**Hot-swap redundant server power supply, 300 W**

**Who needs it and why**
- Makers of 1U servers and appliances that must keep running when a supply fails.
- Two modules stand side by side. Either carries the whole load while a technician changes the other, with the rack live.

**Output and input**
- 12 V at up to 25 A and 5 V standby at up to 3 A, 300 W together.
- 100 to 240 V mains through an IEC 60320 C14 inlet.
- Ride through a 15 ms mains gap at 80% load.
- At most 60 W of waste heat at full load.

**Fit (existing cage)**
- Opening for two modules 106 x 41.2 mm, pitch 53 mm. Module body 50.5 x 40 mm, ±0.5, and 300 mm long.
- Backplane socket takes a keyed card edge: 2.54 mm pitch, 40 mm wide, 1.57 ±0.13 mm thick, projecting 8 to 10 mm.
- Each bay has a side window, 20 x 4 mm. It starts 5 mm behind the module's front and is centred 31.5 mm above its underside.
- At most 40 mm may stand out in front, cord aside.

**Handling**
- Swapped by hand without tools; released with less than 20 N.
- Stays in under a 100 N pull when not released.
- Ordinary C13 cords stay plugged in under a 50 N pull. The inlet bears a 60 N push.
- At most 0.9 kg.

**Environment and safety**
- 0 to 50 °C, continuous duty.
- Air leaves at the exposed end, at most 20 K warmer than it entered.
- No opening at the exposed end passes a 6 mm rod.
- IEC 62368-1.

**Business**
- 20,000 a year.
- Factory cost at most 50 US dollars.

# The design

**What the limits add up to**

At an expected efficiency of 85%, 300 W of output leaves 300/0.85 − 300 = 53 W of heat. I size the air for a 15 K rise, inside the allowed 20 K: 53/(1.2 × 1005 × 15) = 2.9 l/s. That air must pass a 50.5 x 40 mm body full of parts. The exposed end must also hold the inlet, a grip, a release and the vents.

The mechanical cases are 100 N on the grip, 50 N on the cord and 60 N on the inlet.

**Where the fan can go**

A 40 mm fan suits the flow, but where does it fit?
- At the output end it would fill the height that the card edge needs.
- On the front panel beside the inlet, 40 mm of fan and 24 mm of inlet flange make 64 mm, against 50.5 available.

So it stands behind the front panel, with the board behind it. Air enters by a grille at the output end, passes the board and fan, and leaves through the panel.

The panel has room for about 340 mm² of honeycomb, so the air leaves at about 8.5 m/s. That takes pressure, which decides for a bought counter-rotating fan, 48 mm long and rated at 450 Pa.

The fan is 40 mm high and the inside of the case only 38.5. Floor and cover therefore have windows, and the fan's frame lies flush in them. Air could run back beside it: a wing on the fan bracket shuts the 3 mm gap at the latch wall, and 6 mm foam shuts the far side. The foam also holds the mains wires to that wall.

The fan runs from the 12 V bus that both modules share, so a dead module does not let hot air back in.

**A case for the money and the mass**

An aluminium extrusion would need its windows, vents and latch opening machined in every piece. At 20,000 a year and a 50 dollar aim, progressive dies and folded steel win. Base, main cover, fan cover, fan bracket and front panel share one sheet, 0.76 mm DC01, nickel-plated so that the joints conduct to earth.

The mass limit settles the gauge. The case wraps about 181 x 300 mm, so 1.2 mm sheet would add 54,300 × 0.44 × 7.85e-6 = 0.19 kg to an estimated 0.76 kg and pass 0.9.

Sheet this thin holds only one and a half turns of an M3 thread. The screws therefore run in drawn collars 1.66 mm deep, which gives 3.3 turns. One countersunk M3 x 3 screw serves all 17 case joints and leaves the outside flush for the bay. The far wall steps in by one thickness so that the covers' skirts lie flush too.

**Sharing the front panel**

The inlet stands upright. Lying down, its 31 mm flange would widen the inlet and its cord retainer from 32 to 39 mm and leave 11.5 mm for grip and release. Upright leaves 18.5.

The handle is a U of 4.8 mm chromed steel rod. Its screws sit 5 mm from the case's underside and top, close to the panel's flanges. Under 100 N its 30 mm crossbar sees at most 100 × 30/4 / 10.9 = 69 MPa.

The vents are hexagons 3.8 mm across flats with 0.9 mm webs.

**Holding the module in**

A sliding bolt would need a guide and a separate spring. A single leaf of 0.6 mm stainless strip is spring and catch at once, and fits between wall and fan. Its folded barb stands 1.6 mm out through the wall. A long ramp lets it ride into the bay, and its square face drops into the cage's window.

A pull pushes the barb back toward the rivets. In the 4.7 mm waist between them, 100 N gives 35 MPa of compression. The 4.55 mm offset adds 206 MPa of bending, so about 240 MPa in its plane. The load's 2 mm offset outward presses the leaf against the wall.

Release is harder on the leaf. An estimated 6 N on the pad, 37 mm from the waist, gives about 800 MPa. Soft 420 strip would take a set, so the leaf is hardened after stamping. A moulded rubber pad covers its end and meets the handle after about 9.6 mm. Release takes roughly 6 mm, so that stop allows 800 × 9.6/6, or about 1,300 MPa, which is near yield even for hardened strip. A nearer stop is needed.

The barb alone could miss the window. With the narrowest body the bay's side play is up to 53 − 50 = 3 mm, less the cage's divider, against a barb of 1.6 mm. So a spring strip on the far wall presses the module toward the window. It is 0.3 mm 420, hardened like the latch, 16 mm wide and riveted at its rear end, and it stands 4.8 mm out. A flush rivet head is 0.45 mm deep and would leave such thin strip only a sharp edge to hold by, so the strip is dimpled 0.5 mm into countersinks in the wall.
- Its 28 mm of free length gives 3 × 7200/28³ = 1 N/mm, so at least 1.8 N across the full 3 mm. Shifting 0.76 kg at a friction of 0.3 takes about 1.4 N there.
- With 1.5 mm of play it presses with an estimated 7 N, which adds about 2 × 0.3 × 7 = 4 N to the effort of a swap.
- Its curves have a 44 mm radius, so even pressed flat it sees only about 680 MPa.
- It bears some 57 mm behind the front, so only about a fifth of its push falls on the card edge's socket. Its top, at 18 mm, passes under the neighbour's thumb pad, which starts at 19.5.

**Holding an ordinary cord**

Locking cords are ruled out, so a 1.4 mm wire bail swings over the plug from two ears beside the inlet. Its saddle has a throat of 9.7 mm and snaps over a cord boot of 10 to 11 mm, just behind the plug body.

With 25 N a side and a 7.2 mm lever, the wire's shoulder sees 180/0.27, or about 670 MPa, before any twist. That needs hard-drawn 304 wire.

**Power parts in a low box**

One four-layer board runs from the fan to the socket, and its own end is the card edge. Two small boards stand upright on it for control and standby.

The 220 µF bulk capacitor is 45 mm long, so it lies down. Run from 396 to 298 V it gives ½ × 220e-6 × (396² − 298²) = 7.5 J. At 80% load and about 267 W drawn, that lasts 28 ms.

Rectifying 25 A with 0.5 V diodes would cost 12.5 W. Two 3 milliohm transistors lose about 2 W in conduction, so the output uses them.

The power devices sit on two pieces of one aluminium extrusion, whose fins run along the air. A folded polycarbonate film, 0.25 mm thick, wraps the board on four sides, since the fins come close to the case.

The board's copper isn't in the model yet; in it the presence contact must be the shortest. It then breaks first, so the power contacts do not part under load.

**What is bought**

Fan, inlet, lamp, transformers, chokes, semiconductors, screws, rivets and clinch standoffs are bought. The panel's openings follow the data sheets of inlet and lamp.

**Order of assembly**

1. Clinch the standoffs into the base.
2. Fit retainer, handle, inlet and lamp to the front panel and screw it to the base. Rivet on the latch and the spring strip and fix the earth lug.
3. Lay in the liner. Slide the soldered board in from the output end, because the base's flanges overhang its edge, and screw it down. Fold the liner's roof over.
4. Plug in the mains and lamp wires and stick the foam over them.
5. Screw the fan between bracket and fan cover. Lower them in 1.5 mm to one side, past the base's lip, then shift them home, screw the cover down and plug the fan in.
6. Fit the main cover and push on the thumb pad.

**Check against the brief**

The model that follows still lacks four changes named here: the cord clamp, the fan's idling in standby, the outputs' blocking transistors and the latch's nearer stop. All hold up its release.

- Output and input: rated for; to be tested, above all the mains side. The supervisor's program is still to be written.
- Live change, with either module carrying all: each is rated for 300 W, but nothing in the model parts a failed module from the shared outputs. Each output needs a blocking transistor, and the change is then to be tested.
- Mains gap, 15 ms: 28 ms nominal. About 17 ms is estimated with a weak capacitor and thresholds at their limits; to be tested.
- Waste heat, 60 W: 53 W estimated; to be tested.
- Body 50.5 x 40 x 300 mm: met in nominal size; 50.8 mm wide at the spring strip's riveted end, which leaves 0.2 mm there for the body's own spread; the drawing must hold it to that.
- Card edge: met in nominal size; 1.6 mm thick, 40 mm wide, projecting 9 mm. Ordinary 1.6 mm board may reach 1.76, so the order must cap it at 1.70. The buyer has still to confirm the socket's height, drawn for a board 5 mm above the underside, and its key's place.
- Side window: met in nominal length and height, with 0.4 mm to spare; the spring strip presses the module over, so that the barb can engage by its full 1.6 mm. How surely it does so across the bay's side play is to be tested.
- Stand-out, 40 mm: met with the wire bail; 32.3 mm at most, as the retainer swings. Open again for the clamp that must replace it, as its strap has to reach behind longer plugs.
- Tool-free swap: to be tested beside a neighbour, as below.
- Release, 20 N: about 6 N estimated; to be tested. Pressing the pad right onto the handle strains the leaf much harder, so it needs the nearer stop, and its life needs testing too.
- 100 N pull: to be tested; latch and handle have margin by the sums above, once the barb is in its window.
- Cord, 50 N: to be tested. Missed for plugs whose body ends more than 41 mm from their face, or boots outside 10 to 11 mm. An adjustable clamp on a releasable ratchet strap must replace the wire bail; its grip has to be tested, and it may need a mould.
- Inlet push, 60 N: to be tested.
- Mass, 0.9 kg: 0.76 kg estimated; to be weighed.
- 0 to 50 °C: missed in standby, otherwise to be tested. The weak spot is standby, when the fan rests: the standby board may reach about 125 °C at 3 A and 50 °C, so its parts need 125 °C grades. That alone leaves no margin: the fan must idle in standby too, fed from the standby converter's 12 V, which must not reach the shared bus, and its speed and added load have to be worked out.
- Exhaust, 20 K: sized for 15 K; to be tested.
- 6 mm rod: met; hexagons 4.4 mm across corners, and 4.8 mm beside the latch.
- IEC 62368-1: to be tested.
- Cost, 50 dollars: not costed; a priced parts list has to show it. One sheet gauge, one case screw, a one-piece latch and standard bought parts serve it.
- 20,000 a year: the stamped, moulded and wire-formed pieces suit it.

Thumb room stays open. A neighbour's raised retainer passes 1.8 mm from the pad's crest, and its body presses the crest 1.9 mm aside as it slides past, which draws the barb in by roughly half a millimetre. That holds while the neighbour's own spring strip is in its bay. Farther out, the neighbour can lean on the divider, and this module is pressed against the other side of it. The crest then yields by 4.4 mm less the divider: with a divider of an assumed 1 mm that is 3.4 mm, and the barb draws in by roughly 0.9 of its 1.6 mm. Whether the latch still bears 100 N there is to be tested; if it doesn't, the pad's crest must be lowered.

design.py (build123d, millimetres) builds the pieces and their assembly, and ends with product, the parts list, where each made piece names the folder of its shop programs. Its other words: bodies: what moves as one, the first standing still; joins: how the copies of a body hold; joints: a tree, each at 0 in the pose drawn; holds_by: the pair that keeps a setting, or hand, or load; lifted: off the floor for this move; stops: copies that meet at the end of a range; cables: drawn only; order: each copy with the way it comes from, and how far; show: about six seconds of the product at work; in_place: wound, tied or threaded where it sits; limbs: a latch, tab or flap that bends as part of its piece; yearly: how many are made in a year; spec: the ratings, loads, sizes and flows of such a product; tools: tool points with their payload. Part 1 of 2:

FILE: design.py
"""Hot-swap redundant server power supply module, 300 W: 100-240 V in, 12 V 25 A and 5 V 3 A standby out.

The front face is x = 0, the latch wall y = 0, the floor z = 0. The case pieces are drawn where they sit.
"""
from math import cos, radians, sin, tan

from build123d import *


# Case
L, W, H = 300, 50.5, 40
T, R = 0.76, 0.6  # 22 gauge sheet, inside bend radius
M = T / 2  # middle of the sheet
UNDER = H - T  # underside of the covers
RELIEF, RELIEF_IN = 1, 1.8  # bend reliefs: width, and depth from the flange's outer face
RELIEF_Z = UNDER - RELIEF_IN
JOGGLE = T / tan(radians(30))  # run of a step of one thickness
SEAM_X, SEAM = -88.5, 0.2  # between the two covers
FLANGES, FLANGE_W = [(-293, -252.7), (-217.4, -203.1), (-129.4, -89.1)], 8.5  # of the base, under the main cover
LIP_W, LIP_END_W = 5, 3.4  # of the base, beside the fan
RECESS_X, RECESS_Z, RECESS_H, RECESS_R, RECESS_DEEP = (-285, -30), 19.75, 12, 1.5, 0.4  # label panel
RECESS_L = (RECESS_X[1] - RECESS_X[0]) / 2 - 1.1  # in two halves, as an emboss is 200 long at most
RECESS_AT = (RECESS_X[0] + RECESS_L / 2, RECESS_X[1] - RECESS_L / 2)
STEP_X, STEP = -16, 0.4  # the latch wall's rim drops here
SKIRT_Z, SKIRT_END, JOGGLE_Z = 30.5, -10.4, 28.5  # the covers lap the far wall
TAB_L = 9  # screw tabs
TONGUE_W, TONGUE_L = 20.5, 8.5  # of the fan cover, under the main cover
CORNER_R = 1.2
SLOTS, SLOT_PITCH, SLOT_W, SLOT_TOP = 11, 4, 3, 6.5  # grille; its top row runs round the bend
GRILLE_Z, GRILLE_ROWS, GRILLE_BAR, GRILLE_FOOT = 9.5, (10.5, 20.5, 30.5), 1, 1.7  # lower rows

# Fan: two stages, 40 x 40 x 48, screws on a 32 square
FAN, FAN_L, FAN_PITCH, FAN_HOLE, FAN_BORE, FAN_HUB = 40, 48, 32, 3.5, 37.4, 22
FAN_X, FAN_Y = -28.7, 23.8  # outlet face and axis
FAN_BACK = FAN_X - FAN_L
FAN_SPLIT, FAN_FLANGE, FAN_MID_FLANGE, FAN_STRUT = 20, 4.7, 2, 2.5
FAN_SCREW_D, FAN_CLEAR = 4, 4.2
FAN_HOLES = [(FAN_Y + a * FAN_PITCH / 2, H / 2 + b * FAN_PITCH / 2) for b in (1, -1) for a in (-1, 1)]
WINDOW_GAP, WINDOW_END, WINDOW_RAMP = 0.4, 7, 2
FAN_SHIFT = 1.5  # the fan goes in this far aside, past the lip
WING_Y, WING_Z = (1, 2.1), 31.2  # the bracket shuts the way beside the fan, below and beside the latch
BAFFLE_T, BAFFLE_L = 6, 46  # foam shuts the way on the far side, and holds the wires to that wall

# Case screws: M3 with a thin 120 degree head, 3.3 turns deep in drawn collars
THREAD, CLEAR, SINK_D, SINK_CONE, HEAD_D, CASE_SCREW_L, COLLAR = 3, 3.4, 5.3, 120, 5, 3, 0.9
PANEL_SCREW_X, FAR_SCREW_Z = -5.5, 34.6
BRACKET_SCREW_X, BRACKET_SCREW_Y = -24, 11.7


def seat(x, y, z, out):
    return Plane((x, y, z), z_dir=out)


UP, DOWN, NEAR, FAR, FRONT, BACK = (0, 0, 1), (0, 0, -1), (0, -1, 0), (0, 1, 0), (1, 0, 0), (-1, 0, 0)
COVER_ON_FLANGES = [seat(x, 5, H, UP) for x in (-288.6, -210.5, -105.6)]
COVER_ON_WALL = [seat(x, W, FAR_SCREW_Z, FAR) for x in (-288.6, -215, -105.6)]
COVER_ON_TONGUE = [seat(-93.2, FAN_Y, H, UP)]
BASE_ON_FAN_COVER = [seat(-83.6, 0, 35.2, NEAR)]
FAN_COVER_ON_WALL = [seat(x, W, FAR_SCREW_Z, FAR) for x in (-83.6, -17)]
FAN_COVER_ON_BRACKET = [seat(BRACKET_SCREW_X, FAN_Y + s * BRACKET_SCREW_Y, H, UP) for s in (-1, 1)]
FAN_COVER_ON_PANEL = [seat(PANEL_SCREW_X, W / 2 + s * 15.25, H, UP) for s in (-1, 1)]
FOOT_Y, FOOT_SCREWS = 9, (13, 45.4)
BASE_ON_PANEL = [seat(PANEL_SCREW_X, 0, 22, NEAR), *[seat(PANEL_SCREW_X, y, 0, DOWN) for y in FOOT_SCREWS]]

# Front panel
INLET_Y, INLET_Z, INLET_CUT, INLET_FLANGE = 33.3, 16, (20, 27.5), (24, 31, 3)  # IEC 60320 C14, upright
INLET_BEHIND, INLET_TAB = 16, 6
INLET_PINS = [(-7, -2, 12), (7, -2, 12), (0, 2, 15)]  # C14: live, neutral, and earth 3 longer
LAMP_Y, LAMP_Z, LAMP_HOLE = 35.7, 35.5, 4.3
HANDLE_Y, HANDLE_D, HANDLE_PITCH, HANDLE_OUT, HANDLE_R, HANDLE_TAP = 16, 4.8, 30, 25, 7.5, 9
HANDLE_Z = (H / 2 - HANDLE_PITCH / 2, H / 2 + HANDLE_PITCH / 2)
NOTCH_Y, NOTCH_Z = 6.2, 31  # the latch passes here
EAR_ROOT, EAR_W, EAR_HOLE, PIVOT_X = 15, 7, 1.8, 3
HEX_AF, HEX_PITCH, HEX_FIRST = 3.8, 4.7, (4.5, 3.45)
HEX_WHOLE = {0: range(6), 1: range(6), 2: range(2, 6), 3: (4, 5), 4: (7,), 5: (6,), 6: (7,), 9: (6,), 10: (7,)}  # column: rows
HEX_LEFT, HEX_RIGHT = {2: (1, 6, 7), 3: (1,), 4: (0, 1, 5, 6)}, {1: (6,)}  # half cells

# Cord retainer, for a C13 plug whose body ends within 41 of its face, with a boot of 10 to 11
WIRE_D, WIRE_R, RETAINER_L, RETAINER_HALF, RETAINER_END = 1.4, 1.4, 26.5, 12.75, 16
SADDLE_R, SADDLE_WRAP = 6.2, 24  # past a half circle at each end: the throat of 9.7 snaps under the cord's boot
RETAINER_DOWN, RETAINER_UP = -98.5, 95.5  # its legs meet the front edges of floor and cover

# Latch and thumb pad
LEAF_T, LEAF_R, LEAF_X, LEAF_Z = 0.6, 0.9, (-39, 22), (31.6, 38.5)
RIVETS, RIVET_D, RIVET_HEAD = [seat(x, 0, 35.3, NEAR) for x in (-34.9, -25.7)], 3, 3.9
BARB_X, BARB_OUT, BARB_SLOT = (-15.2, -5.4), 1.6, ((-15.8, -3), (30.9, 32.8))
WAIST_X, WAIST_Z, WAIST_R = -20, 33.8, 1.5  # the leaf bends here, clear of the barb's fold
PADDLE_X, PADDLE_Z = (4.2, 6.5), 21.5
CATCH_X, CATCH_Z, CATCH_L, CATCH_W, CATCH_RISE = 17.2, 27, 4, 5, 10  # lanced tooth inside the pad
PAD_X, PAD_Y, PAD_Z, PAD_CREST, PAD_DISH, PAD_R = (7.5, 27.7), (-1.7, 4), (19.5, 40), (25.5, -4.4), 15, 1
PAD_SLOT, PAD_RIBS, PAD_WINDOW_Y, PAD_WINDOW_H = 1.5, (PADDLE_Z + 0.5, 35), (-0.8, 1.4), 8
PAD_DRAFT, PAD_SQUEEZE, PAD_LEDGE, PAD_FLOOR = 0.25, 0.2, CATCH_X - CATCH_L / 2 - 0.1, LEAF_X[1] + 0.2
LATCH_ROOT, LATCH_SWING = -23.4, 11.5  # from the front rivet's rim, until the pad meets the handle

# Spring strip on the far wall: it presses the module toward the latch's window, and passes under the neighbour's thumb pad
STRIP_T, STRIP_X, STRIP_Z, STRIP_BENDS, STRIP_RISE, STRIP_R = 0.3, (-88, -50), (2, 18), (-73, -59), 4.5, 44
STRIP_RIVETS = [seat(-84, W + STRIP_T, z, FAR) for z in (6, 14)]  # behind the foam, clear of the mains wires
DIMPLE_R, DIMPLE_DEEP, DIMPLE_SINK_D = (1.57, 2.07), 0.5, 4.3  # the strip is pressed into the wall's countersinks under the rivet heads

BOARD_T, BOARD_Z, BOARD_X, BOARD_Y = 1.6, 5, (-298.4, -82), (2.5, 48)
BOARD_TOP = BOARD_Z + BOARD_T
EDGE_TIP, EDGE_W = -309, 40  # card edge for the cage's 2.54 mm pitch socket
KEY_FINGER, KEY_W, KEY_L = -4, 1.5, 8.5  # the slot for the socket's key takes this finger's place, counted from the middle
BOARD_SCREWS = [(-87, 12), (-218.5, 43), (-293.5, 43.5), (-293.5, 16), (-86.5, 43.5)]
STANDOFF_D, SPRING_WASHER_T = 4.2, 1
EARTH_AT, EARTH_THREAD, EARTH_STANDOFF_D, WASHER_T, LUG_T = (-19, 8), 3.5, 5.4, 0.5, 0.75  # IEC 62368-1 screw terminal for 10 A
LINER_T, LINER_X, LINER_Y, LINER_END_Z, LINER_HOLE = 0.25, (-298, -80), (1.2, 49.1), 30, 5
ROOF_X, ROOF_Z, LINER_LEAN = (-281, -91), 35.7, 3.5  # the liner's far wall leans clear of the case screws and folds over as a roof
SINK_Y, SINK_LIFT, SINK_WEB, SINK_PIN_D, SINK_PIN_IN, SINK_PIN_END = 36.5, 2.5, 4.5, 2, 5, 5
FINS, FIN_T, FIN_PITCH, FIN_L = 6, 1.2, 5, 5.5
SINK_H = (FINS - 1) * FIN_PITCH + FIN_T
DEVICE_Z = SINK_LIFT + SINK_H / 2  # screw height over the board
PRIMARY_SINK, SECONDARY_SINK = (-206, -130), (-280, -254)
BRIDGE_X, DIODE_X, SWITCH_X, RECTIFIER_X = -142, -173.5, (-160.5, -186.5, -199.5), (-260.5, -273.5)
PRIMARY_DEVICES = [BRIDGE_X, DIODE_X, *SWITCH_X]
SINK_PINS = [(x, SINK_Y + SINK_WEB / 2) for a, b in (PRIMARY_SINK, SECONDARY_SINK) for x in (a + SINK_PIN_END / 2, b - SINK_PIN_END / 2)]
SENSOR_AT, SENSOR_D, SENSOR_IN = (-180, SINK_Y + SINK_WEB / 2), 2.4, 5  # thermistor, in a well in the primary sink's foot
FUSE_AT, FUSE_D, FUSE_L, FUSE_PITCH = (-95.8, 27), 6.4, 23, 7.5  # 5 x 20, upright in its sleeve
TO220_TAB, BRIDGE_T, LEAD_OUT, PITCH = 2.6, 3.5, 3, 2.54
FILTER_AT, CHOKE_AT, BULK_AT, TRANSFORMER_AT, STANDBY_AT = (-113, 36), (-147.5, 19.5), (-164.5, 17.5), (-236.5, 33.5), (-238.5, 11)
BULK_D, BULK_L = 22, 45
CARD_L, CARD_H, CARD_X = 48, 27, (-135, -274.5)  # control board, standby board; their lower edges stand on the main board
HEADER_Y, HEADER_WAYS, HEADER_REACH, HEADER_Z = 9.6, 18, 4, 4
MAINS_PLUG, FAN_PLUG, LAMP_PLUG = (-87.5, 27.75), (-285, 41.5), (-277, 15.5)
# Leads of each part in pin order: x, y, diameter
TO220_LEADS = [(-PITCH, -2.9, 0.9), (0, -6.9, 0.9), (PITCH, -2.9, 0.9)]  # the middle leg is set forward for creepage
BRIDGE_LEADS = [((3 - 2 * k) * -PITCH, -BRIDGE_T / 2, 1.1) for k in range(4)]
FILTER_LEADS = [(4, -7.5, 0.9), (-4, -7.5, 0.9), (4, 7.5, 0.9), (-4, 7.5, 0.9)]
CHOKE_LEADS = [(7, 0, 1.1), (-7, 0, 1.1)]
BULK_LEADS = [(0, 5, 0.9), (0, -5, 0.9)]
TRANSFORMER_LEADS = [(11.5, -6.5, 1), (11.5, 6.5, 1), *[(-11.5, 4.2 * (k - 2.5), 1.6) for k in range(6)]]
STANDBY_LEADS = [*[(7.5, 4.2 * (1.5 - k), 0.7) for k in range(4)], (-7.5, 4, 0.7), (-7.5, -4, 0.7)]
FUSE_LEADS = [(0, -FUSE_PITCH, 0.8), (0, 0, 0.8)]
SENSOR_LEADS = [(0, -0.9, 0.4), (0, 0.9, 0.4)]
HEADER_LEADS = [(PITCH * ((HEADER_WAYS - 1) / 2 - k), 0, 0.7) for k in range(HEADER_WAYS)]
LEAD_PLAY = 0.3
MOUNTED = [((BRIDGE_X, SINK_Y), BRIDGE_LEADS), ((DIODE_X, SINK_Y), TO220_LEADS[::2]), *[((x, SINK_Y), TO220_LEADS) for x in SWITCH_X + RECTIFIER_X],
           (FILTER_AT, FILTER_LEADS), (CHOKE_AT, CHOKE_LEADS), (BULK_AT, BULK_LEADS), (TRANSFORMER_AT, TRANSFORMER_LEADS), (STANDBY_AT, STANDBY_LEADS),
           (FUSE_AT, FUSE_LEADS), (SENSOR_AT, SENSOR_LEADS), *[((x, HEADER_Y), HEADER_LEADS) for x in CARD_X], *[(at, [(0, 0, SINK_PIN_D)]) for at in SINK_PINS]]

ON, HANGING = (Align.CENTER, Align.CENTER, Align.MIN), (Align.CENTER, Align.CENTER, Align.MAX)
CUT = Mode.SUBTRACT


def about(middle, width):
    return middle - width / 2, middle + width / 2


def block(x, y, z, mode=Mode.ADD):
    """A box between three pairs of limits."""
    with Locations((sum(x) / 2, sum(y) / 2, sum(z) / 2)):
        Box(*[abs(b - a) for a, b in (x, y, z)], mode=mode)


def bent(plane, middle_line, span, t=T, r=R):
    """Bent sheet: its middle line in a plane, over a span of the third axis."""
    way, (start, *corners) = sum(plane.z_dir), map(Vector, middle_line)
    with BuildPart() as sheet:
        with BuildSketch(plane.offset(way * span[0])):
            with BuildLine():
                for corner, after in zip(corners, corners[1:]):
                    into, out = (corner - start).normalized(), (after - corner).normalized()
                    setback = (r + t / 2) * tan(radians(into.get_angle(out) / 2))
                    leg = Line(start, corner - into * setback)
                    start = TangentArc(leg @ 1, corner + out * setback, tangent=into) @ 1
                Line(start, corners[-1])
            trace(line_width=t)
        extrude(amount=way * (span[1] - span[0]))
    return sheet.part


def countersinks(seats, hole=CLEAR, d=SINK_D, cone=SINK_CONE):
    with Locations(*seats):
        CounterSinkHole(hole / 2, d / 2, T + 0.1, cone)


def collars(seats):
    """Drawn and tapped collars in the sheet that lies under these screw heads."""
    with Locations(*[s.offset(-T) for s in seats]):
        Cylinder((THREAD + T) / 2, T + COLLAR, align=HANGING)
        Cylinder(THREAD / 2, T + COLLAR, align=HANGING, mode=CUT)


def recess(face_y):
    """The label panel's shape, pressed in from this face."""
    with BuildPart() as pressing:
        with BuildSketch(Plane.XZ.offset(-face_y - RECESS_DEEP)):
            with Locations(*[(x, RECESS_Z) for x in RECESS_AT]):
                RectangleRounded(RECESS_L, RECESS_H, RECESS_R)
        extrude(amount=RECESS_DEEP, taper=-45)
    return pressing.part


def make_base():
    lip = (FAN_BACK, FAN_X - WINDOW_GAP)
    with BuildPart() as base:
        add(bent(Plane.YZ, [(M, UNDER), (M, M), (W - M, M), (W - M, JOGGLE_Z), (W - M - T, JOGGLE_Z + JOGGLE), (W - M - T, UNDER - T)], (-L, 0)))
        block((SKIRT_END, 0), (W - RELIEF_IN, W), (0, H), CUT)  # the front panel wraps this corner
        block((SKIRT_END + RELIEF, 0), (W - RELIEF_IN, W), (0, T))
        fillet(base.edges().filter_by(Axis.Z).group_by(Axis.X)[-1].sort_by(Axis.Y)[-1], CORNER_R)
        block((STEP_X, 0), (0, T), (UNDER - STEP, H), CUT)
        for (x0, x1), top, reach in [*[(f, UNDER, FLANGE_W) for f in FLANGES], (lip, H, LIP_W)]:
            block((x0 - RELIEF, x1 + RELIEF), (0, T), (top - RELIEF_IN, H), CUT)
            add(bent(Plane.YZ, [(M, RELIEF_Z - 1), (M, top - M), (reach, top - M)], (x0, x1)))
        with BuildSketch(Plane.XY.offset(UNDER)):  # the lip clears the fan's end flanges
            for x, s in zip(lip, (1, -1)):
                Polygon(*[(x, LIP_END_W), (x + s * WINDOW_END, LIP_END_W), (x + s * (WINDOW_END + WINDOW_RAMP), LIP_W), (x, LIP_W)][::s], align=None)
        extrude(amount=T, mode=CUT)
        add(recess(T))
        add(recess(0), mode=CUT)
        block(BARB_SLOT[0], (0, T), BARB_SLOT[1], CUT)
        with BuildSketch():  # the fan is as high as the case, so the floor has a window too
            with Locations((FAN_X - FAN_L / 2, FAN_Y + FAN_SHIFT / 2)):
                RectangleRounded(FAN_L + 2 * WINDOW_GAP, FAN - 2 + FAN_SHIFT, 0.5)
            with Locations(*BOARD_SCREWS):
                Circle(STANDOFF_D / 2)
            with Locations(EARTH_AT):
                Circle(EARTH_STANDOFF_D / 2)
        extrude(amount=T, mode=CUT)
        countersinks(BASE_ON_FAN_COVER + BASE_ON_PANEL)
        countersinks(RIVETS, RIVET_D + 0.1, RIVET_HEAD, 90)
        countersinks([s.offset(-STRIP_T) for s in STRIP_RIVETS], RIVET_D + 0.1, DIMPLE_SINK_D, 90)  # for the strip's dimples
        collars(COVER_ON_FLANGES + COVER_ON_WALL + FAN_COVER_ON_WALL)
    return base.part


def make_main_cover():
    half = SLOTS * SLOT_PITCH / 2 + 0.8
    columns = [W / 2 + SLOT_PITCH * (k - (SLOTS - 1) / 2) for k in range(SLOTS)]
    with BuildPart() as cover:
        add(bent(Plane.YZ, [(0, H - M), (W - M, H - M), (W - M, SKIRT_Z)], (-L, SEAM_X - SEAM / 2)))
        fillet(cover.edges().filter_by(Axis.Z).group_by(Axis.Y)[0].sort_by(Axis.X)[-1], CORNER_R)
        block((-L, RELIEF_IN - L), (W / 2 - half - RELIEF, W), (0, H), CUT)
        add(bent(Plane.XZ, [(TAB_L - L, H - M), (M - L, H - M), (M - L, GRILLE_Z)], about(W / 2, 2 * half)))
        for s in (-1, 1):  # two feet close the corners behind the board's shoulders
            block((-L, T - L), (W / 2 + s * half, W / 2 + s * (half - GRILLE_FOOT)), (BOARD_Z, GRILLE_Z))
        with BuildSketch(Plane.XY.offset(GRILLE_ROWS[-1])):
            with Locations(*[(-L, y) for y in columns]):
                SlotOverall(2 * SLOT_TOP, SLOT_W)
        extrude(amount=H, mode=CUT)
        with BuildSketch(Plane.YZ.offset(-L)):
            for low, high in zip(GRILLE_ROWS, GRILLE_ROWS[1:]):
                with Locations(*[(y, (low + high - GRILLE_BAR) / 2) for y in columns]):
                    RectangleRounded(SLOT_W, high - low - GRILLE_BAR, 0.5)
        extrude(amount=T, mode=CUT)
        countersinks(COVER_ON_FLANGES + COVER_ON_WALL + COVER_ON_TONGUE)
    return cover.part

def make_fan_cover():
    rear, x0, x1 = SEAM_X + SEAM / 2, FAN_BACK - RELIEF_IN, FAN_X + WINDOW_GAP
    wide = FAN_Y + FAN / 2 + WINDOW_GAP
    narrow = wide - LIP_W + LIP_END_W
    with BuildPart() as cover:
        add(bent(Plane.YZ, [(W / 2, H - M), (W - M, H - M), (W - M, SKIRT_Z)], (rear, SKIRT_END)))
        with BuildSketch(Plane.XY.offset(UNDER)):
            Polygon((rear, T + RELIEF_IN), (x0, T + RELIEF_IN), (x1, 0), (0, 0), (0, W), (SKIRT_END + RELIEF, W),
                    (SKIRT_END + RELIEF, W - RELIEF_IN), (rear, W - RELIEF_IN), align=None)
            fillet(vertices().group_by(Axis.X)[-1], CORNER_R)
        extrude(amount=T)
        with BuildSketch(Plane.XY.offset(UNDER)):  # fan window
            Polygon((x0, 0), (x1, 0), (x1, wide), (FAN_X - WINDOW_END, wide), (FAN_X - WINDOW_END - WINDOW_RAMP, narrow),
                    (FAN_BACK + WINDOW_END + WINDOW_RAMP, narrow), (FAN_BACK + WINDOW_END, wide), (x0, wide), align=None)
        extrude(amount=T, mode=CUT)
        ear_z = FAN_HOLES[0][1] - 3.4
        add(bent(Plane.XZ, [(x0 - 1, H - M), (FAN_BACK - M, H - M), (FAN_BACK - M, ear_z)], about(FAN_Y, 2 * (wide - RELIEF - FAN_Y))))
        with BuildSketch(Plane.YZ.offset(FAN_BACK)):  # two ears are left, for the fan's upper screws
            with Locations((FAN_Y, H / 2)):
                Circle(FAN_BORE / 2)
                Rectangle(FAN, H - 6, mode=Mode.INTERSECT)
            with Locations(*FAN_HOLES[:2]):
                Circle(FAN_CLEAR / 2)
        extrude(amount=-T, mode=CUT)
        add(bent(Plane.YZ, [(TAB_L, H - M), (T + M, H - M), (T + M, H - TAB_L)], (rear, x0)))
        step = rear + 0.2 + JOGGLE
        block((rear, step + 0.7), about(FAN_Y, TONGUE_W + 2 * RELIEF), (UNDER, H), CUT)
        add(bent(Plane.XZ, [(step + 2, H - M), (step, H - M), (step - JOGGLE, UNDER - M), (rear - TONGUE_L, UNDER - M)], about(FAN_Y, TONGUE_W)))
        countersinks(FAN_COVER_ON_WALL + FAN_COVER_ON_BRACKET + FAN_COVER_ON_PANEL)
        collars(COVER_ON_TONGUE + BASE_ON_FAN_COVER)
    return cover.part


def make_fan_bracket():
    neck, land = 21, 2.5
    with BuildPart() as bracket:
        block((FAN_X, FAN_X + T), (WING_Y[0], FAN_Y + FAN / 2), (1, H - 1))
        fillet(bracket.edges().filter_by(Axis.X).group_by(Axis.Y)[-1], 2)
        block((FAN_X, FAN_X + T), WING_Y, (WING_Z, H), CUT)
        block((FAN_X, FAN_X + T), about(FAN_Y, neck + 2 * RELIEF), (RELIEF_Z, H), CUT)
        add(bent(Plane.XZ, [(FAN_X + M, H / 2), (FAN_X + M, UNDER - M), (BRACKET_SCREW_X, UNDER - M)], about(FAN_Y, neck)))
        block((BRACKET_SCREW_X - land, BRACKET_SCREW_X + 4), about(FAN_Y, 2 * (BRACKET_SCREW_Y + land)), (UNDER - T, UNDER))
        with BuildSketch(Plane.YZ.offset(FAN_X)):
            with Locations((FAN_Y, H / 2)):
                Circle(FAN_BORE / 2)
                Rectangle(FAN, H - 7.4, mode=Mode.INTERSECT)
            with Locations(*FAN_HOLES):
                Circle(FAN_CLEAR / 2)
        extrude(amount=T, mode=CUT)
        collars(FAN_COVER_ON_BRACKET)
    return bracket.part


def make_fan_baffle():
    """Self-adhesive flame-retardant foam."""
    with BuildPart() as baffle:
        with BuildSketch():
            RectangleRounded(BAFFLE_L, H - 2, 1)
        extrude(amount=BAFFLE_T)  # it closes round the wires and over the wall's step
    return baffle.part

def cells(table):
    return [(HEX_FIRST[0] + c * HEX_PITCH * cos(radians(30)), HEX_FIRST[1] + (r + c % 2 / 2) * HEX_PITCH) for c, rows in table.items() for r in rows]


def make_front_panel():
    side, edge = HEX_AF * tan(radians(30)), T + RELIEF_IN
    half_cell = [(0, -HEX_AF / 2), (side / 2, -HEX_AF / 2), (side, 0), (side / 2, HEX_AF / 2), (0, HEX_AF / 2)]
    plate = (-T, 0)
    with BuildPart() as panel:
        block(plate, (edge, W - RELIEF_IN), (T + 0.1, RELIEF_Z))
        add(bent(Plane.XZ, [(-M, H / 2), (-M, UNDER - M), (-TAB_L, UNDER - M)], (NOTCH_Y, W - RELIEF_IN)))
        block(plate, (0, NOTCH_Y), (NOTCH_Z, H), CUT)
        add(bent(Plane.XY, [(-M, TAB_L), (-M, T + M), (-TAB_L, T + M)], (edge, NOTCH_Z - 0.5)))  # the barb swings in over it
        add(bent(Plane.XY, [(-M, W - TAB_L), (-M, W - M), (-TAB_L, W - M)], (edge, RELIEF_Z)))  # backs the far ear
        block((SKIRT_END + SEAM, -RELIEF_IN), (W - T, W), (T + 0.1, UNDER - 0.1))
        block(plate, (FOOT_Y - RELIEF, W), (0, edge), CUT)
        add(bent(Plane.XZ, [(-M, TAB_L), (-M, T + M), (-TAB_L, T + M)], (FOOT_Y, W - RELIEF_IN)))  # bears the plug's push and pull
        with BuildSketch(Plane.YZ):
            with Locations((INLET_Y, INLET_Z)):
                RectangleRounded(*INLET_CUT, 1)
                Rectangle(2 * EAR_ROOT, EAR_W + 2 * RELIEF)  # the ears are folded out of this
            with Locations((LAMP_Y, LAMP_Z)):
                Circle(LAMP_HOLE / 2)
            with Locations(*[(HANDLE_Y, z) for z in HANDLE_Z]):
                Circle(CLEAR / 2)
            with Locations(*cells(HEX_WHOLE)):
                RegularPolygon(side, 6)
            for table, turn in ((HEX_LEFT, 180), (HEX_RIGHT, 0)):
                with Locations(*cells(table)):
                    Polygon(*half_cell, rotation=turn, align=None)
            Rectangle(3 * T + R + 0.05, H, align=Align.MIN, mode=CUT)  # the first column's tips keep off the bend
        extrude(amount=-T, mode=CUT)
        for y, z in [*cells(HEX_WHOLE), (LAMP_Y, LAMP_Z)]:  # top and bottom openings run on through their bends
            if z >= LAMP_Z:
                block((-3, 0), about(y, side), (z, H), CUT)
        for y, z in cells(HEX_LEFT):
            if abs(z - H / 2) > HANDLE_PITCH / 2:
                block((-3, 0), (y - side / 2, y), (z, H * (z > H / 2)), CUT)
        block((-3, 0), about(INLET_Y, INLET_CUT[0] - 4), (0, INLET_Z), CUT)
        for s in (-1, 1):
            y = INLET_Y + s * (EAR_ROOT - R - M)
            add(bent(Plane.XY, [(-M, INLET_Y + s * (EAR_ROOT + 0.5)), (-M, y), (PIVOT_X + 2.1, y)], about(INLET_Z, EAR_W)))
        chamfer(panel.edges().filter_by(Axis.Y).group_by(Axis.X)[-1], 2.2)
        with Locations(seat(PIVOT_X, INLET_Y, INLET_Z, FAR)):
            Cylinder(EAR_HOLE / 2, 2 * EAR_ROOT, mode=CUT)
        collars(FAN_COVER_ON_PANEL + BASE_ON_PANEL)
    return panel.part


def make_latch():
    low, high = LEAF_Z
    with BuildPart() as latch:
        with BuildSketch(Plane.XZ.offset(-T)):
            Polygon((LEAF_X[0], low), (PADDLE_X[0], low), (PADDLE_X[1], PADDLE_Z), (LEAF_X[1], PADDLE_Z), (LEAF_X[1], high), (LEAF_X[0], high), align=None)
            fillet(vertices(), 1)
            x0, x1, top = BARB_X[0] - RELIEF, BARB_X[1] + RELIEF, low + LEAF_T + LEAF_R
            Polygon((x0, low), (x1, low), (x1, top), (x0, top), align=None, mode=CUT)
            with Locations(*[(s.origin.X, s.origin.Z) for s in RIVETS]):
                Circle(RIVET_D / 2 + 0.05, mode=CUT)
            with Locations((CATCH_X, CATCH_Z)):
                Rectangle(CATCH_L, CATCH_W, mode=CUT)
        extrude(amount=-LEAF_T)
        y = T + LEAF_T / 2
        add(bent(Plane.YZ, [(y, low + 3), (y, low), (-BARB_OUT, low)], (x0, BARB_X[1]), LEAF_T, LEAF_R))
        with BuildSketch(Plane.XZ):  # round reliefs at both ends of the barb; the rear one runs out toward the rivets
            Polygon((LATCH_ROOT, low), (BARB_X[0], low - 3), (BARB_X[0], WAIST_Z), (WAIST_X, WAIST_Z), align=None)
            fillet(vertices().group_by(Axis.Y)[-1], WAIST_R)
            with Locations((x1, low)):
                SlotOverall(2 * (WAIST_Z - low), 2 * RELIEF, rotation=90)
        extrude(amount=BARB_OUT, both=True, mode=CUT)
        with BuildSketch(Plane.XY.offset(low)):  # lead-in ramp
            Polygon((BARB_X[0], 0.1), (BARB_X[0], -BARB_OUT), (BARB_X[1] - 1, -BARB_OUT), align=None)
        extrude(amount=LEAF_T, both=True, mode=CUT)
        with Locations(Location((CATCH_X + CATCH_L / 2 + 0.1, y, CATCH_Z), (0, 0, CATCH_RISE))):
            Box(CATCH_L + 0.1, LEAF_T, CATCH_W, align=(Align.MAX, Align.CENTER, Align.CENTER))
    return latch.part


def make_spring_strip():
    """Riveted at its rear end, it swells toward the front in two curves wide enough to be pressed flat."""
    (x0, x1), (a, b), y = STRIP_X, STRIP_BENDS, W + STRIP_T / 2
    with BuildPart() as strip:
        add(bent(Plane.XY, [(x0, y), (a, y), (b, y + STRIP_RISE), (x1, y + STRIP_RISE)], STRIP_Z, STRIP_T, STRIP_R))
        chamfer(strip.edges().filter_by(Axis.Z).group_by(Axis.X)[0].sort_by(Axis.Y)[-1], 0.2)  # this edge enters the bay first
        with Locations(*[s.offset(-STRIP_T) for s in STRIP_RIVETS]):
            Cone(*DIMPLE_R, DIMPLE_DEEP, align=HANGING)
        countersinks(STRIP_RIVETS, RIVET_D, RIVET_HEAD, 90)
    return strip.part


def make_thumb_pad():
    (x0, x1), (face, back), (z0, z1), (crest_x, crest_y) = PAD_X, PAD_Y, PAD_Z, PAD_CREST
    d = PAD_DRAFT
    with BuildPart() as pad:
        with BuildSketch():
            with BuildLine():
                flat = Line((x0, face + d / 2), (PAD_DISH, face))
                dish = TangentArc(flat @ 1, (crest_x - 1.2, crest_y + 0.4), tangent=flat % 1)
                Spline(dish @ 1, PAD_CREST, (x1, crest_y + 2.2), tangents=[dish % 1, (0, 1)])
                Polyline((x1, crest_y + 2.2), (x1, back), (x0, back - d), flat @ 0)
            make_face()
        extrude(amount=H)
        with BuildSketch(Plane.XZ):
            Polygon((x0, z0 + d), (x1, z0), (x1, z1), (x0, z1 - d), align=None)
        extrude(amount=TAB_L, both=True, mode=Mode.INTERSECT)
        fillet([e for e in pad.edges() if e.center().X > x0 + 1 and (abs(e.center().Z - (z0 + z1) / 2) > 1 or e.center().Y > 0)], PAD_R)
        block((x0, PAD_FLOOR), (T, T + PAD_SLOT), (PADDLE_Z, LEAF_Z[1]), CUT)
        for z in PAD_RIBS:  # they squeeze the leaf against the slot's outer wall
            block((x0, PAD_FLOOR), (T + LEAF_T - PAD_SQUEEZE, T + PAD_SLOT), about(z, 1))
        block((PAD_LEDGE, x1), PAD_WINDOW_Y, about(CATCH_Z, PAD_WINDOW_H), CUT)
    return pad.part


def make_handle():
    with BuildPart() as handle:
        with BuildLine(Plane.XZ) as path:
            FilletPolyline((0, 0), (HANDLE_OUT, 0), (HANDLE_OUT, HANDLE_PITCH), (0, HANDLE_PITCH), radius=HANDLE_R)
        with BuildSketch(Plane.YZ):
            Circle(HANDLE_D / 2)
        sweep(path=path.line)
        with Locations(seat(0, 0, 0, BACK), seat(0, 0, HANDLE_PITCH, BACK)):
            Hole(THREAD / 2, HANDLE_TAP)
    return handle.part


def saddle_sizes():
    """Where each shoulder starts to curl into the saddle, and the height of the saddle's centre."""
    reach, wrap = SADDLE_R + WIRE_R, radians(SADDLE_WRAP)
    return reach * cos(wrap), WIRE_R + reach * sin(wrap)


def make_cord_retainer():
    """Pivots about y; the saddle snaps over the cord's boot behind its plug."""
    curl_y, centre_z = saddle_sizes()
    end_y, end_z = SADDLE_R * cos(radians(SADDLE_WRAP)), centre_z - SADDLE_R * sin(radians(SADDLE_WRAP))
    with BuildPart() as retainer:
        with BuildLine() as path:
            for s in (-1, 1):
                FilletPolyline((0, s * RETAINER_END, 0), (0, s * RETAINER_HALF, 0), (RETAINER_L, s * RETAINER_HALF, 0), (RETAINER_L, s * curl_y, 0), radius=WIRE_R)
                TangentArc((RETAINER_L, s * curl_y, 0), (RETAINER_L, s * end_y, end_z), tangent=(0, -s, 0))
            ThreePointArc((RETAINER_L, -end_y, end_z), (RETAINER_L, 0, centre_z + SADDLE_R), (RETAINER_L, end_y, end_z))
        with BuildSketch(Plane.XZ.offset(RETAINER_END)):
            Circle(WIRE_D / 2)
        sweep(path=path.wire())
    return retainer.part


def make_liner():
    """Wraps the live parts on four sides. The roof is folded down last, and the fan's and lamp's leads lie on top of it."""
    m = LINER_T / 2
    y0, y1, z0, z1 = LINER_Y[0] + m, LINER_Y[1] - m, T + m, ROOF_Z + m
    eave = y1 - (z1 - z0) * tan(radians(LINER_LEAN))
    with BuildPart() as liner:
        add(bent(Plane.YZ, [(y0, ROOF_Z - 0.2), (y0, z0), (y1, z0), (eave, z1), (LINER_Y[0], z1)], LINER_X, LINER_T))
        for end in zip(LINER_X, ROOF_X):
            block(end, (0, W), (LINER_END_Z, H), CUT)
        with Locations(*[(x, y, T) for x, y in BOARD_SCREWS]):
            Cylinder(LINER_HOLE / 2, LINER_T, align=ON, mode=CUT)
    return liner.part


def board_outline():
    (x0, x1), (y0, y1), (e0, e1) = BOARD_X, BOARD_Y, about(W / 2, EDGE_W)
    with BuildSketch() as outline:
        Polygon((x0, y0), (x1, y0), (x1, y1), (x0, y1), (x0, e1), (EDGE_TIP, e1), (EDGE_TIP, e0), (x0, e0), align=None)
        fillet(outline.vertices(), 1)
        with Locations((EDGE_TIP, W / 2 + KEY_FINGER * PITCH)):
            SlotOverall(2 * KEY_L, KEY_W, mode=CUT)
    return outline.sketch


def make_main_board():
    with BuildPart() as board:
        with BuildSketch():
            add(board_outline())
            with Locations(*BOARD_SCREWS):
                Circle(1.6, mode=CUT)
            for (x, y), leads in MOUNTED:
                for u, v, d in leads:
                    with Locations((x + u, y + v)):
                        Circle((d + LEAD_PLAY) / 2, mode=CUT)
        extrude(amount=BOARD_T)
    return board.part


def card_outline():
    with BuildSketch() as outline:
        with Locations((0, CARD_H / 2 - HEADER_Z)):
            RectangleRounded(CARD_L, CARD_H, 1)
    return outline.sketch


def make_card():  # both small boards
    with BuildPart() as card:
        with BuildSketch():
            add(card_outline())
            for x, y, d in HEADER_LEADS:
                with Locations((x, y)):
                    Circle((d + LEAD_PLAY) / 2, mode=CUT)
        extrude(amount=BOARD_T)
    return card.part


def sink_profile():
    """In y and z, from the foot of the face that the devices lie on. The two top fins reach out over them."""
    with BuildSketch() as profile:
        Rectangle(SINK_WEB, SINK_H, align=Align.MIN)
        for k in range(FINS):
            over = FIN_L * (k >= FINS - 2)
            with Locations((-over, k * FIN_PITCH)):
                Rectangle(over + SINK_WEB + FIN_L, FIN_T, align=Align.MIN)
        fillet(profile.vertices(), 0.45)
    return profile.sketch


def heat_sink(span, devices, wells=()):
    length = span[1] - span[0]
    with BuildPart() as sink:
        with BuildSketch(Plane.YZ):
            add(sink_profile())
        extrude(amount=length)
        with Locations(*[seat(x - span[0], 0, SINK_H / 2, NEAR) for x in devices]):
            Hole(THREAD / 2, SINK_WEB)
        with Locations(*[seat(x, SINK_WEB / 2, 0, DOWN) for x in (SINK_PIN_END / 2, length - SINK_PIN_END / 2)]):
            Hole(SINK_PIN_D / 2, SINK_PIN_IN + 1)
        for x in wells:
            with Locations(seat(x - span[0], SINK_WEB / 2, 0, DOWN)):
                Hole(SENSOR_D / 2 + 0.05, SENSOR_IN + 1)
    return sink.part


def make_primary_heat_sink():
    return heat_sink(PRIMARY_SINK, PRIMARY_DEVICES, SENSOR_AT[:1])


def make_secondary_heat_sink():
    return heat_sink(SECONDARY_SINK, RECTIFIER_X)


# Bought parts

def cross_recess(top):
    with BuildPart() as cross:
        for plane in (Plane.XZ, Plane.YZ):
            with BuildSketch(plane):
                Polygon((-1.5, top), (-0.4, top - 1.5), (0.4, top - 1.5), (1.5, top), align=None)
            extrude(amount=0.35, both=True)
    return cross.part


def make_case_screw():
    slope = tan(radians(SINK_CONE / 2))
    with BuildPart() as screw:
        with BuildSketch(Plane.XZ):
            Polygon((0, 0), (0, -CASE_SCREW_L), (THREAD / 2, -CASE_SCREW_L), (THREAD / 2, (THREAD - SINK_D) / 2 / slope),
                    (HEAD_D / 2, (HEAD_D - SINK_D) / 2 / slope), (HEAD_D / 2, 0), align=None)
        revolve(axis=Axis.Z)
        add(cross_recess(0), mode=CUT)
    return screw.part


def pan_screw(d, length, head_d=5.6, head_h=2.4):
    with BuildPart() as screw:
        Cylinder(head_d / 2, head_h, align=ON)
        fillet(screw.edges().sort_by(Axis.Z)[-1], 1.2)
        Cylinder(d / 2, length, align=HANGING)
        add(cross_recess(head_h), mode=CUT)
    return screw.part


def ring(outside, inside, height):
    with BuildPart() as part:
        Cylinder(outside / 2, height, align=ON)
        Hole(inside / 2)
    return part.part


def make_rivet(leaf=LEAF_T):
    r, bore, grip = RIVET_D / 2, RIVET_D / 2 - 0.3, T + leaf
    with BuildPart() as rivet:
        with BuildSketch(Plane.XZ):
            Polygon((r, 0), (bore, -0.4), (bore, -grip - 0.5), (r + 0.8, -grip - 0.5), (r + 0.8, -grip), (r, -grip), (r, r - RIVET_HEAD / 2), (RIVET_HEAD / 2, 0), align=None)
        revolve(axis=Axis.Z)
    return rivet.part


def make_earth_lug():
    with BuildPart() as lug:
        with BuildSketch():
            Circle(3.3)
            Rectangle(4, 6, align=(Align.CENTER, Align.MIN))
            Circle(EARTH_THREAD / 2 + 0.1, mode=CUT)
        extrude(amount=LUG_T)
        with Locations(seat(0, 5, 1.65, FAR)):
            Cylinder(2.15, 10, align=ON)
    return lug.part

def make_inlet():
    """IEC 60320 C14: recess 24.25 x 16.3, pins 2 x 4, 14 apart. The cord comes from +z."""
    (flange_h, flange_w, flange_t), (cut_h, cut_w) = INLET_FLANGE, INLET_CUT
    a, b, corner, deep = 24.25 / 2, 16.3 / 2, 4.6, 17
    with BuildPart() as inlet:
        with BuildSketch():
            RectangleRounded(flange_w, flange_h, 2)
        extrude(amount=flange_t)
        fillet(inlet.edges().group_by(Axis.Z)[-1], 0.8)
        with BuildSketch():
            RectangleRounded(cut_w - 0.3, cut_h - 0.3, 1.5)
        extrude(amount=-INLET_BEHIND)
        with BuildSketch(Plane.XY.offset(flange_t)):
            Polygon((-a, -b), (a, -b), (a, b - corner), (a - corner, b), (corner - a, b), (-a, b - corner), align=None)
            fillet(vertices().group_by(Axis.Y)[0], 2)
        extrude(amount=-deep, mode=CUT)
        for x, y, length in INLET_PINS:
            block(about(x, 2), about(y, 4), (flange_t - deep, flange_t - deep + length))
            block(about(x, 0.8), about(y, 4), (-INLET_BEHIND - INLET_TAB, -INLET_BEHIND))
        with BuildSketch(Plane.YZ.offset(-9), Plane.YZ.offset(9)):  # four snaps behind the panel, on the long sides
            Polygon((cut_h / 2 - 0.5, -T - 0.05), (cut_h / 2 - 0.5, -7), (cut_h / 2 + 0.7, -T - 0.05), align=None)
            mirror(about=Plane.YZ)
        extrude(amount=2.5, both=True)
    return inlet.part


def make_lamp_holder():
    with BuildPart() as holder:
        Cylinder(2.7, 1.2, align=ON)
        fillet(holder.edges().sort_by(Axis.Z)[-1], 0.5)
        Cylinder(LAMP_HOLE / 2 - 0.05, 3, align=HANGING)
        with BuildSketch(Plane.YZ):
            Polygon((1.8, -T - 0.05), (1.8, -3), (LAMP_HOLE / 2 + 0.4, -T - 0.05), align=None)
            mirror(about=Plane.YZ)
        extrude(amount=0.6, both=True)
        Hole(1.48)
    return holder.part


def make_status_led():
    with BuildPart() as led:
        Cylinder(1.5, 5.2, align=ON)
        fillet(led.edges().sort_by(Axis.Z)[-1], 1.45)
        Cylinder(1.9, 1, align=ON)
        with Locations((0, -PITCH / 2), (0, PITCH / 2)):
            Box(0.5, 0.5, 4, align=HANGING)
    return led.part


def make_fan_frame():
    """Outlet face on z = 0; the motors sit back to back where the stages meet."""
    with BuildPart() as frame:
        Cylinder(FAN / 2 + 1, FAN_L, align=HANGING)
        Box(FAN, FAN, FAN_L, align=HANGING, mode=Mode.INTERSECT)
        for top, thick in ((0, FAN_FLANGE), (FAN_FLANGE - FAN_SPLIT, FAN_FLANGE + FAN_MID_FLANGE), (FAN_FLANGE - FAN_L, FAN_FLANGE)):
            with BuildSketch(Plane.XY.offset(top)):
                RectangleRounded(FAN, FAN, 4)
            extrude(amount=-thick)
        block((FAN / 2 - 9, FAN / 2 - 2), (7, 13), (-FAN_SPLIT - 7.5, -FAN_SPLIT - 4.5))  # lead clip
        with BuildSketch(Plane.XY.offset(-FAN_SPLIT)):  # seam
            Rectangle(2 * FAN, 2 * FAN)
            Circle(FAN / 2 - 0.4, mode=CUT)
        extrude(amount=0.15, both=True, mode=CUT)
        Hole(FAN_BORE / 2)
        with GridLocations(FAN_PITCH, FAN_PITCH, 2, 2):
            Hole(FAN_HOLE / 2)
        with Locations((0, 0, -FAN_SPLIT)):
            Cylinder(FAN_HUB / 2, 2 * FAN_STRUT)
            with PolarLocations((FAN_HUB + FAN_BORE) / 4, 3):
                Box((FAN_BORE - FAN_HUB) / 2 + 1, 2, 2 * FAN_STRUT)
    return frame.part


def fan_rotor(stage, blades, lean):
    tall = stage - FAN_STRUT - 1
    with BuildPart() as rotor:
        with PolarLocations(FAN_BORE / 2 - 5, blades):
            Box(10, 0.9, 12, rotation=(lean, 0, 0))
        Cylinder(FAN_BORE / 2 - 0.6, tall, mode=Mode.INTERSECT)
        Cylinder(FAN_HUB / 2, tall)
    return rotor.part


def leads(table, up=1):
    for x, y, d in table:
        with Locations((x, y, -LEAD_OUT)):
            Cylinder(d / 2, LEAD_OUT + up, align=ON)


def make_to220(table=TO220_LEADS):
    """Fully insulated package, its back on y = 0."""
    foot = DEVICE_Z - 12.6
    with BuildPart() as device:
        block(about(0, 10.2), (-TO220_TAB, 0), (foot, foot + 15.9))
        block(about(0, 10.2), (-4.7, 0), (foot, foot + 9.2))
        with Locations(seat(0, 0, DEVICE_Z, FAR)):
            Hole(1.6)
        leads(table, foot - 1)
        for x, y, d in table:
            block(about(x, 1.2), (y - d / 2, TO220_LEADS[0][1] + d / 2), (foot - 1.5, foot - 0.9))
            block(about(x, 1.2), about(TO220_LEADS[0][1], d), (foot - 1, foot))
    return device.part


def make_bridge():
    foot = DEVICE_Z - 13.5
    with BuildPart() as bridge:
        block(about(0, 22), (-BRIDGE_T, 0), (foot, foot + 18.3))
        with Locations(seat(0, 0, DEVICE_Z, FAR)):
            Hole(1.8)
        leads(BRIDGE_LEADS, foot)
    return bridge.part


def ring_choke(d, thick, way, table):
    with BuildPart() as choke:
        with Locations(seat(0, 0, 1 + d / 2, way)):
            Cylinder(d / 2, thick)
            Hole(d / 6)
        fillet(choke.edges().filter_by(GeomType.CIRCLE), d / 8)
        size = choke.part.bounding_box().size
        Box(size.X, size.Y - 2, 2.5, align=ON)
        leads(table)
    return choke.part


def make_bulk_capacitor():
    with BuildPart() as can:
        with Locations(seat(-2, 0, BULK_D / 2, BACK)):
            Cylinder(BULK_D / 2, BULK_L, align=ON)
        fillet(can.edges().filter_by(GeomType.CIRCLE), 1)
        leads(BULK_LEADS, BULK_D / 2)
        for x, y, wire in BULK_LEADS:
            block((-2, x + wire / 2), about(y, wire), about(BULK_D / 2, wire))
    return can.part

def make_fuse():
    """It stands on one lead; the other is bent down beside it."""
    wire_d, top = FUSE_LEADS[0][2], FUSE_L + 2.5
    with BuildPart() as fuse:
        with BuildLine(Plane.YZ) as path:
            FilletPolyline((0, -LEAD_OUT), (0, top), (-FUSE_PITCH, top), (-FUSE_PITCH, -LEAD_OUT), radius=1.5)
        with BuildSketch(Plane.XY.offset(-LEAD_OUT)):
            Circle(wire_d / 2)
        sweep(path=path.line)
        Cylinder(FUSE_D / 2, FUSE_L, align=ON)
    return fuse.part


def make_thermistor():
    with BuildPart() as bead:
        with Locations((0, 0, 1)):
            Cylinder(SENSOR_D / 2, SINK_LIFT + SENSOR_IN - 1, align=ON)
        fillet(bead.edges().sort_by(Axis.Z)[-1], 1)
        leads(SENSOR_LEADS)
    return bead.part


def make_glue_bead():
    """Beds the far end of the lying capacitor on the board."""
    with BuildPart() as bead:
        block((-BULK_L, 12 - BULK_L), (3, 8), (0, 4))
        add(make_bulk_capacitor(), mode=CUT)
    return bead.part


def transformer(bobbin, core, coil_d, table):
    """An upright ferrite core round its coil, on a pinned bobbin."""
    with BuildPart() as part:
        Box(*bobbin, 3, align=ON)
        with Locations((0, 0, 3)):
            Box(*core, align=ON)
        with Locations((0, 0, 3 + core[2] / 2)):
            Cylinder(coil_d / 2, core[2] - 7)
        leads(table)
    return part.part


def make_header():
    with BuildPart() as header:
        block(about(0, HEADER_WAYS * PITCH), (-HEADER_REACH, 2.5 - HEADER_REACH), about(HEADER_Z, 2.5))
        leads(HEADER_LEADS, HEADER_Z + 0.4)
        with Locations(*[seat(x, 0, HEADER_Z, NEAR) for x, _, _ in HEADER_LEADS]):
            Cylinder(HEADER_LEADS[0][2] / 2 - 0.02, HEADER_REACH + BOARD_T + 1, align=ON)
    return header.part


def make_sink_pin():
    with BuildPart() as pin:
        leads([(0, 0, SINK_PIN_D)])
        Cylinder(SINK_PIN_D / 2 + 0.04, SINK_LIFT + SINK_PIN_IN, align=ON)  # the knurl is drawn as a plain round over its crests
        Cylinder(1.8, SINK_LIFT, align=ON)
    return pin.part


def on_board(x, y):
    return Location((x, y, BOARD_TOP))


def facing_front(x, y, z):
    return Plane((x, y, z), x_dir=UP, z_dir=FRONT).location


def upright(x):
    return Plane((x, HEADER_Y - HEADER_REACH - BOARD_T, BOARD_TOP + HEADER_Z), x_dir=BACK, z_dir=FAR).location


CASE_SCREWS = (BASE_ON_PANEL + FAN_COVER_ON_BRACKET + FAN_COVER_ON_PANEL + BASE_ON_FAN_COVER + FAN_COVER_ON_WALL
               + COVER_ON_FLANGES + COVER_ON_TONGUE + COVER_ON_WALL)
DEVICE_SCREWS = [seat(x, SINK_Y - (BRIDGE_T if x == BRIDGE_X else TO220_TAB), BOARD_TOP + DEVICE_Z, NEAR) for x in (*PRIMARY_DEVICES, *RECTIFIER_X)]
HANDLE_SCREWS = [seat(-T, HANDLE_Y, z, BACK) for z in HANDLE_Z]
SPRUNG = [*[seat(x, y, BOARD_TOP, UP) for x, y in BOARD_SCREWS], *DEVICE_SCREWS, *HANDLE_SCREWS]
FAN_SCREWS = [seat(FAN_X + T, y, z, FRONT) for y, z in FAN_HOLES] + [seat(FAN_BACK - T, y, z, BACK) for y, z in FAN_HOLES[:2]]
LUG_Z = BOARD_Z + WASHER_T

if __name__ == "__main__":
    case_screw, short_screw, long_screw, fan_screw = make_case_screw(), pan_screw(THREAD, 6), pan_screw(THREAD, 8), pan_screw(FAN_SCREW_D, 8)
    standoff, rivet, to220, header, pin = ring(STANDOFF_D, THREAD, BOARD_Z), make_rivet(), make_to220(), make_header(), make_sink_pin()
    spring_washer = ring(5.6, 3.1, SPRING_WASHER_T)  # lock washers are drawn pressed flat
    strip_rivet = make_rivet(STRIP_T)
    assembly = Compound(children=[
        Location() * make_base(),  # Base-1
        Location() * make_main_cover(),  # Main cover-1
        Location() * make_fan_cover(),  # Fan cover-1
        Location() * make_fan_bracket(),  # Fan bracket-1
        seat(FAN_X - FAN_L / 2, W - T, H / 2, NEAR).location * Rotation(0, 0, 90) * make_fan_baffle(),  # Fan baffle-1
        Location() * make_front_panel(),  # Front panel-1
        Location() * make_latch(),  # Latch-1
        Location() * make_spring_strip(),  # Spring strip-1
        Location() * make_thumb_pad(),  # Thumb pad-1
        Location((0, HANDLE_Y, HANDLE_Z[0])) * make_handle(),  # Handle-1
        Location((PIVOT_X, INLET_Y, INLET_Z)) * make_cord_retainer(),  # Cord retainer-1
        Location() * make_liner(),  # Liner-1
        Location((0, 0, BOARD_Z)) * make_main_board(),  # Main board-1
        upright(CARD_X[0]) * make_card(),  # Control board-1
        upright(CARD_X[1]) * make_card(),  # Standby board-1
        Location((PRIMARY_SINK[0], SINK_Y, BOARD_TOP + SINK_LIFT)) * make_primary_heat_sink(),  # Primary heat sink-1
        Location((SECONDARY_SINK[0], SINK_Y, BOARD_TOP + SINK_LIFT)) * make_secondary_heat_sink(),  # Secondary heat sink-1
        facing_front(0, INLET_Y, INLET_Z) * make_inlet(),  # Mains inlet-1
        facing_front(0, LAMP_Y, LAMP_Z) * make_lamp_holder(),  # Lamp holder-1
        facing_front(-4, LAMP_Y, LAMP_Z) * make_status_led(),  # Status LED-1
        facing_front(FAN_X, FAN_Y, H / 2) * make_fan_frame(),  # Fan frame-1
        facing_front(FAN_X - (FAN_SPLIT - FAN_STRUT) / 2, FAN_Y, H / 2) * fan_rotor(FAN_SPLIT, 5, -45),  # Fan outlet rotor-1
        facing_front(FAN_BACK + (FAN_L - FAN_SPLIT - FAN_STRUT) / 2, FAN_Y, H / 2) * fan_rotor(FAN_L - FAN_SPLIT, 7, 45),  # Fan inlet rotor-1
        on_board(BRIDGE_X, SINK_Y) * make_bridge(),  # Bridge rectifier-1
        on_board(DIODE_X, SINK_Y) * make_to220(TO220_LEADS[::2]),  # Boost diode-1
        *[on_board(x, SINK_Y) * to220 for x in SWITCH_X],  # Primary MOSFET
        *[on_board(x, SINK_Y) * to220 for x in RECTIFIER_X],  # Rectifier MOSFET
        on_board(*FILTER_AT) * ring_choke(20, 10, FRONT, FILTER_LEADS),  # Filter choke-1
        on_board(*CHOKE_AT) * ring_choke(26, 13, FAR, CHOKE_LEADS),  # Boost choke-1
        on_board(*BULK_AT) * make_bulk_capacitor(),  # Bulk capacitor-1
        on_board(*FUSE_AT) * make_fuse(),  # Mains fuse-1
        on_board(*SENSOR_AT) * make_thermistor(),  # Sink thermistor-1
        on_board(*BULK_AT) * make_glue_bead(),  # Glue bead-1
        on_board(*TRANSFORMER_AT) * transformer((27, 26), (19, 26.5, 25), 23, TRANSFORMER_LEADS),  # Main transformer-1
        on_board(*STANDBY_AT) * transformer((19, 15), (19, 5, 16), 13, STANDBY_LEADS),  # Standby transformer-1
        *[on_board(x, HEADER_Y) * header for x in CARD_X],  # Header
        *[on_board(*at) * pin for at in SINK_PINS],  # Sink pin
        *[Location(at) * standoff for at in BOARD_SCREWS],  # Standoff
        Location(EARTH_AT) * ring(EARTH_STANDOFF_D, EARTH_THREAD, BOARD_Z),  # Earth standoff-1
        Location((*EARTH_AT, BOARD_Z)) * ring(7, 3.7, WASHER_T),  # Toothed washer-1
        Location((*EARTH_AT, LUG_Z)) * make_earth_lug(),  # Earth lug-1
        Location((*EARTH_AT, LUG_Z + LUG_T)) * pan_screw(EARTH_THREAD, 5, 7, 2.6),  # Earth screw-1
        *[s.location * spring_washer for s in SPRUNG],  # Spring washer
        *[Location((x, y, BOARD_TOP + SPRING_WASHER_T)) * short_screw for x, y in BOARD_SCREWS],  # Board screw
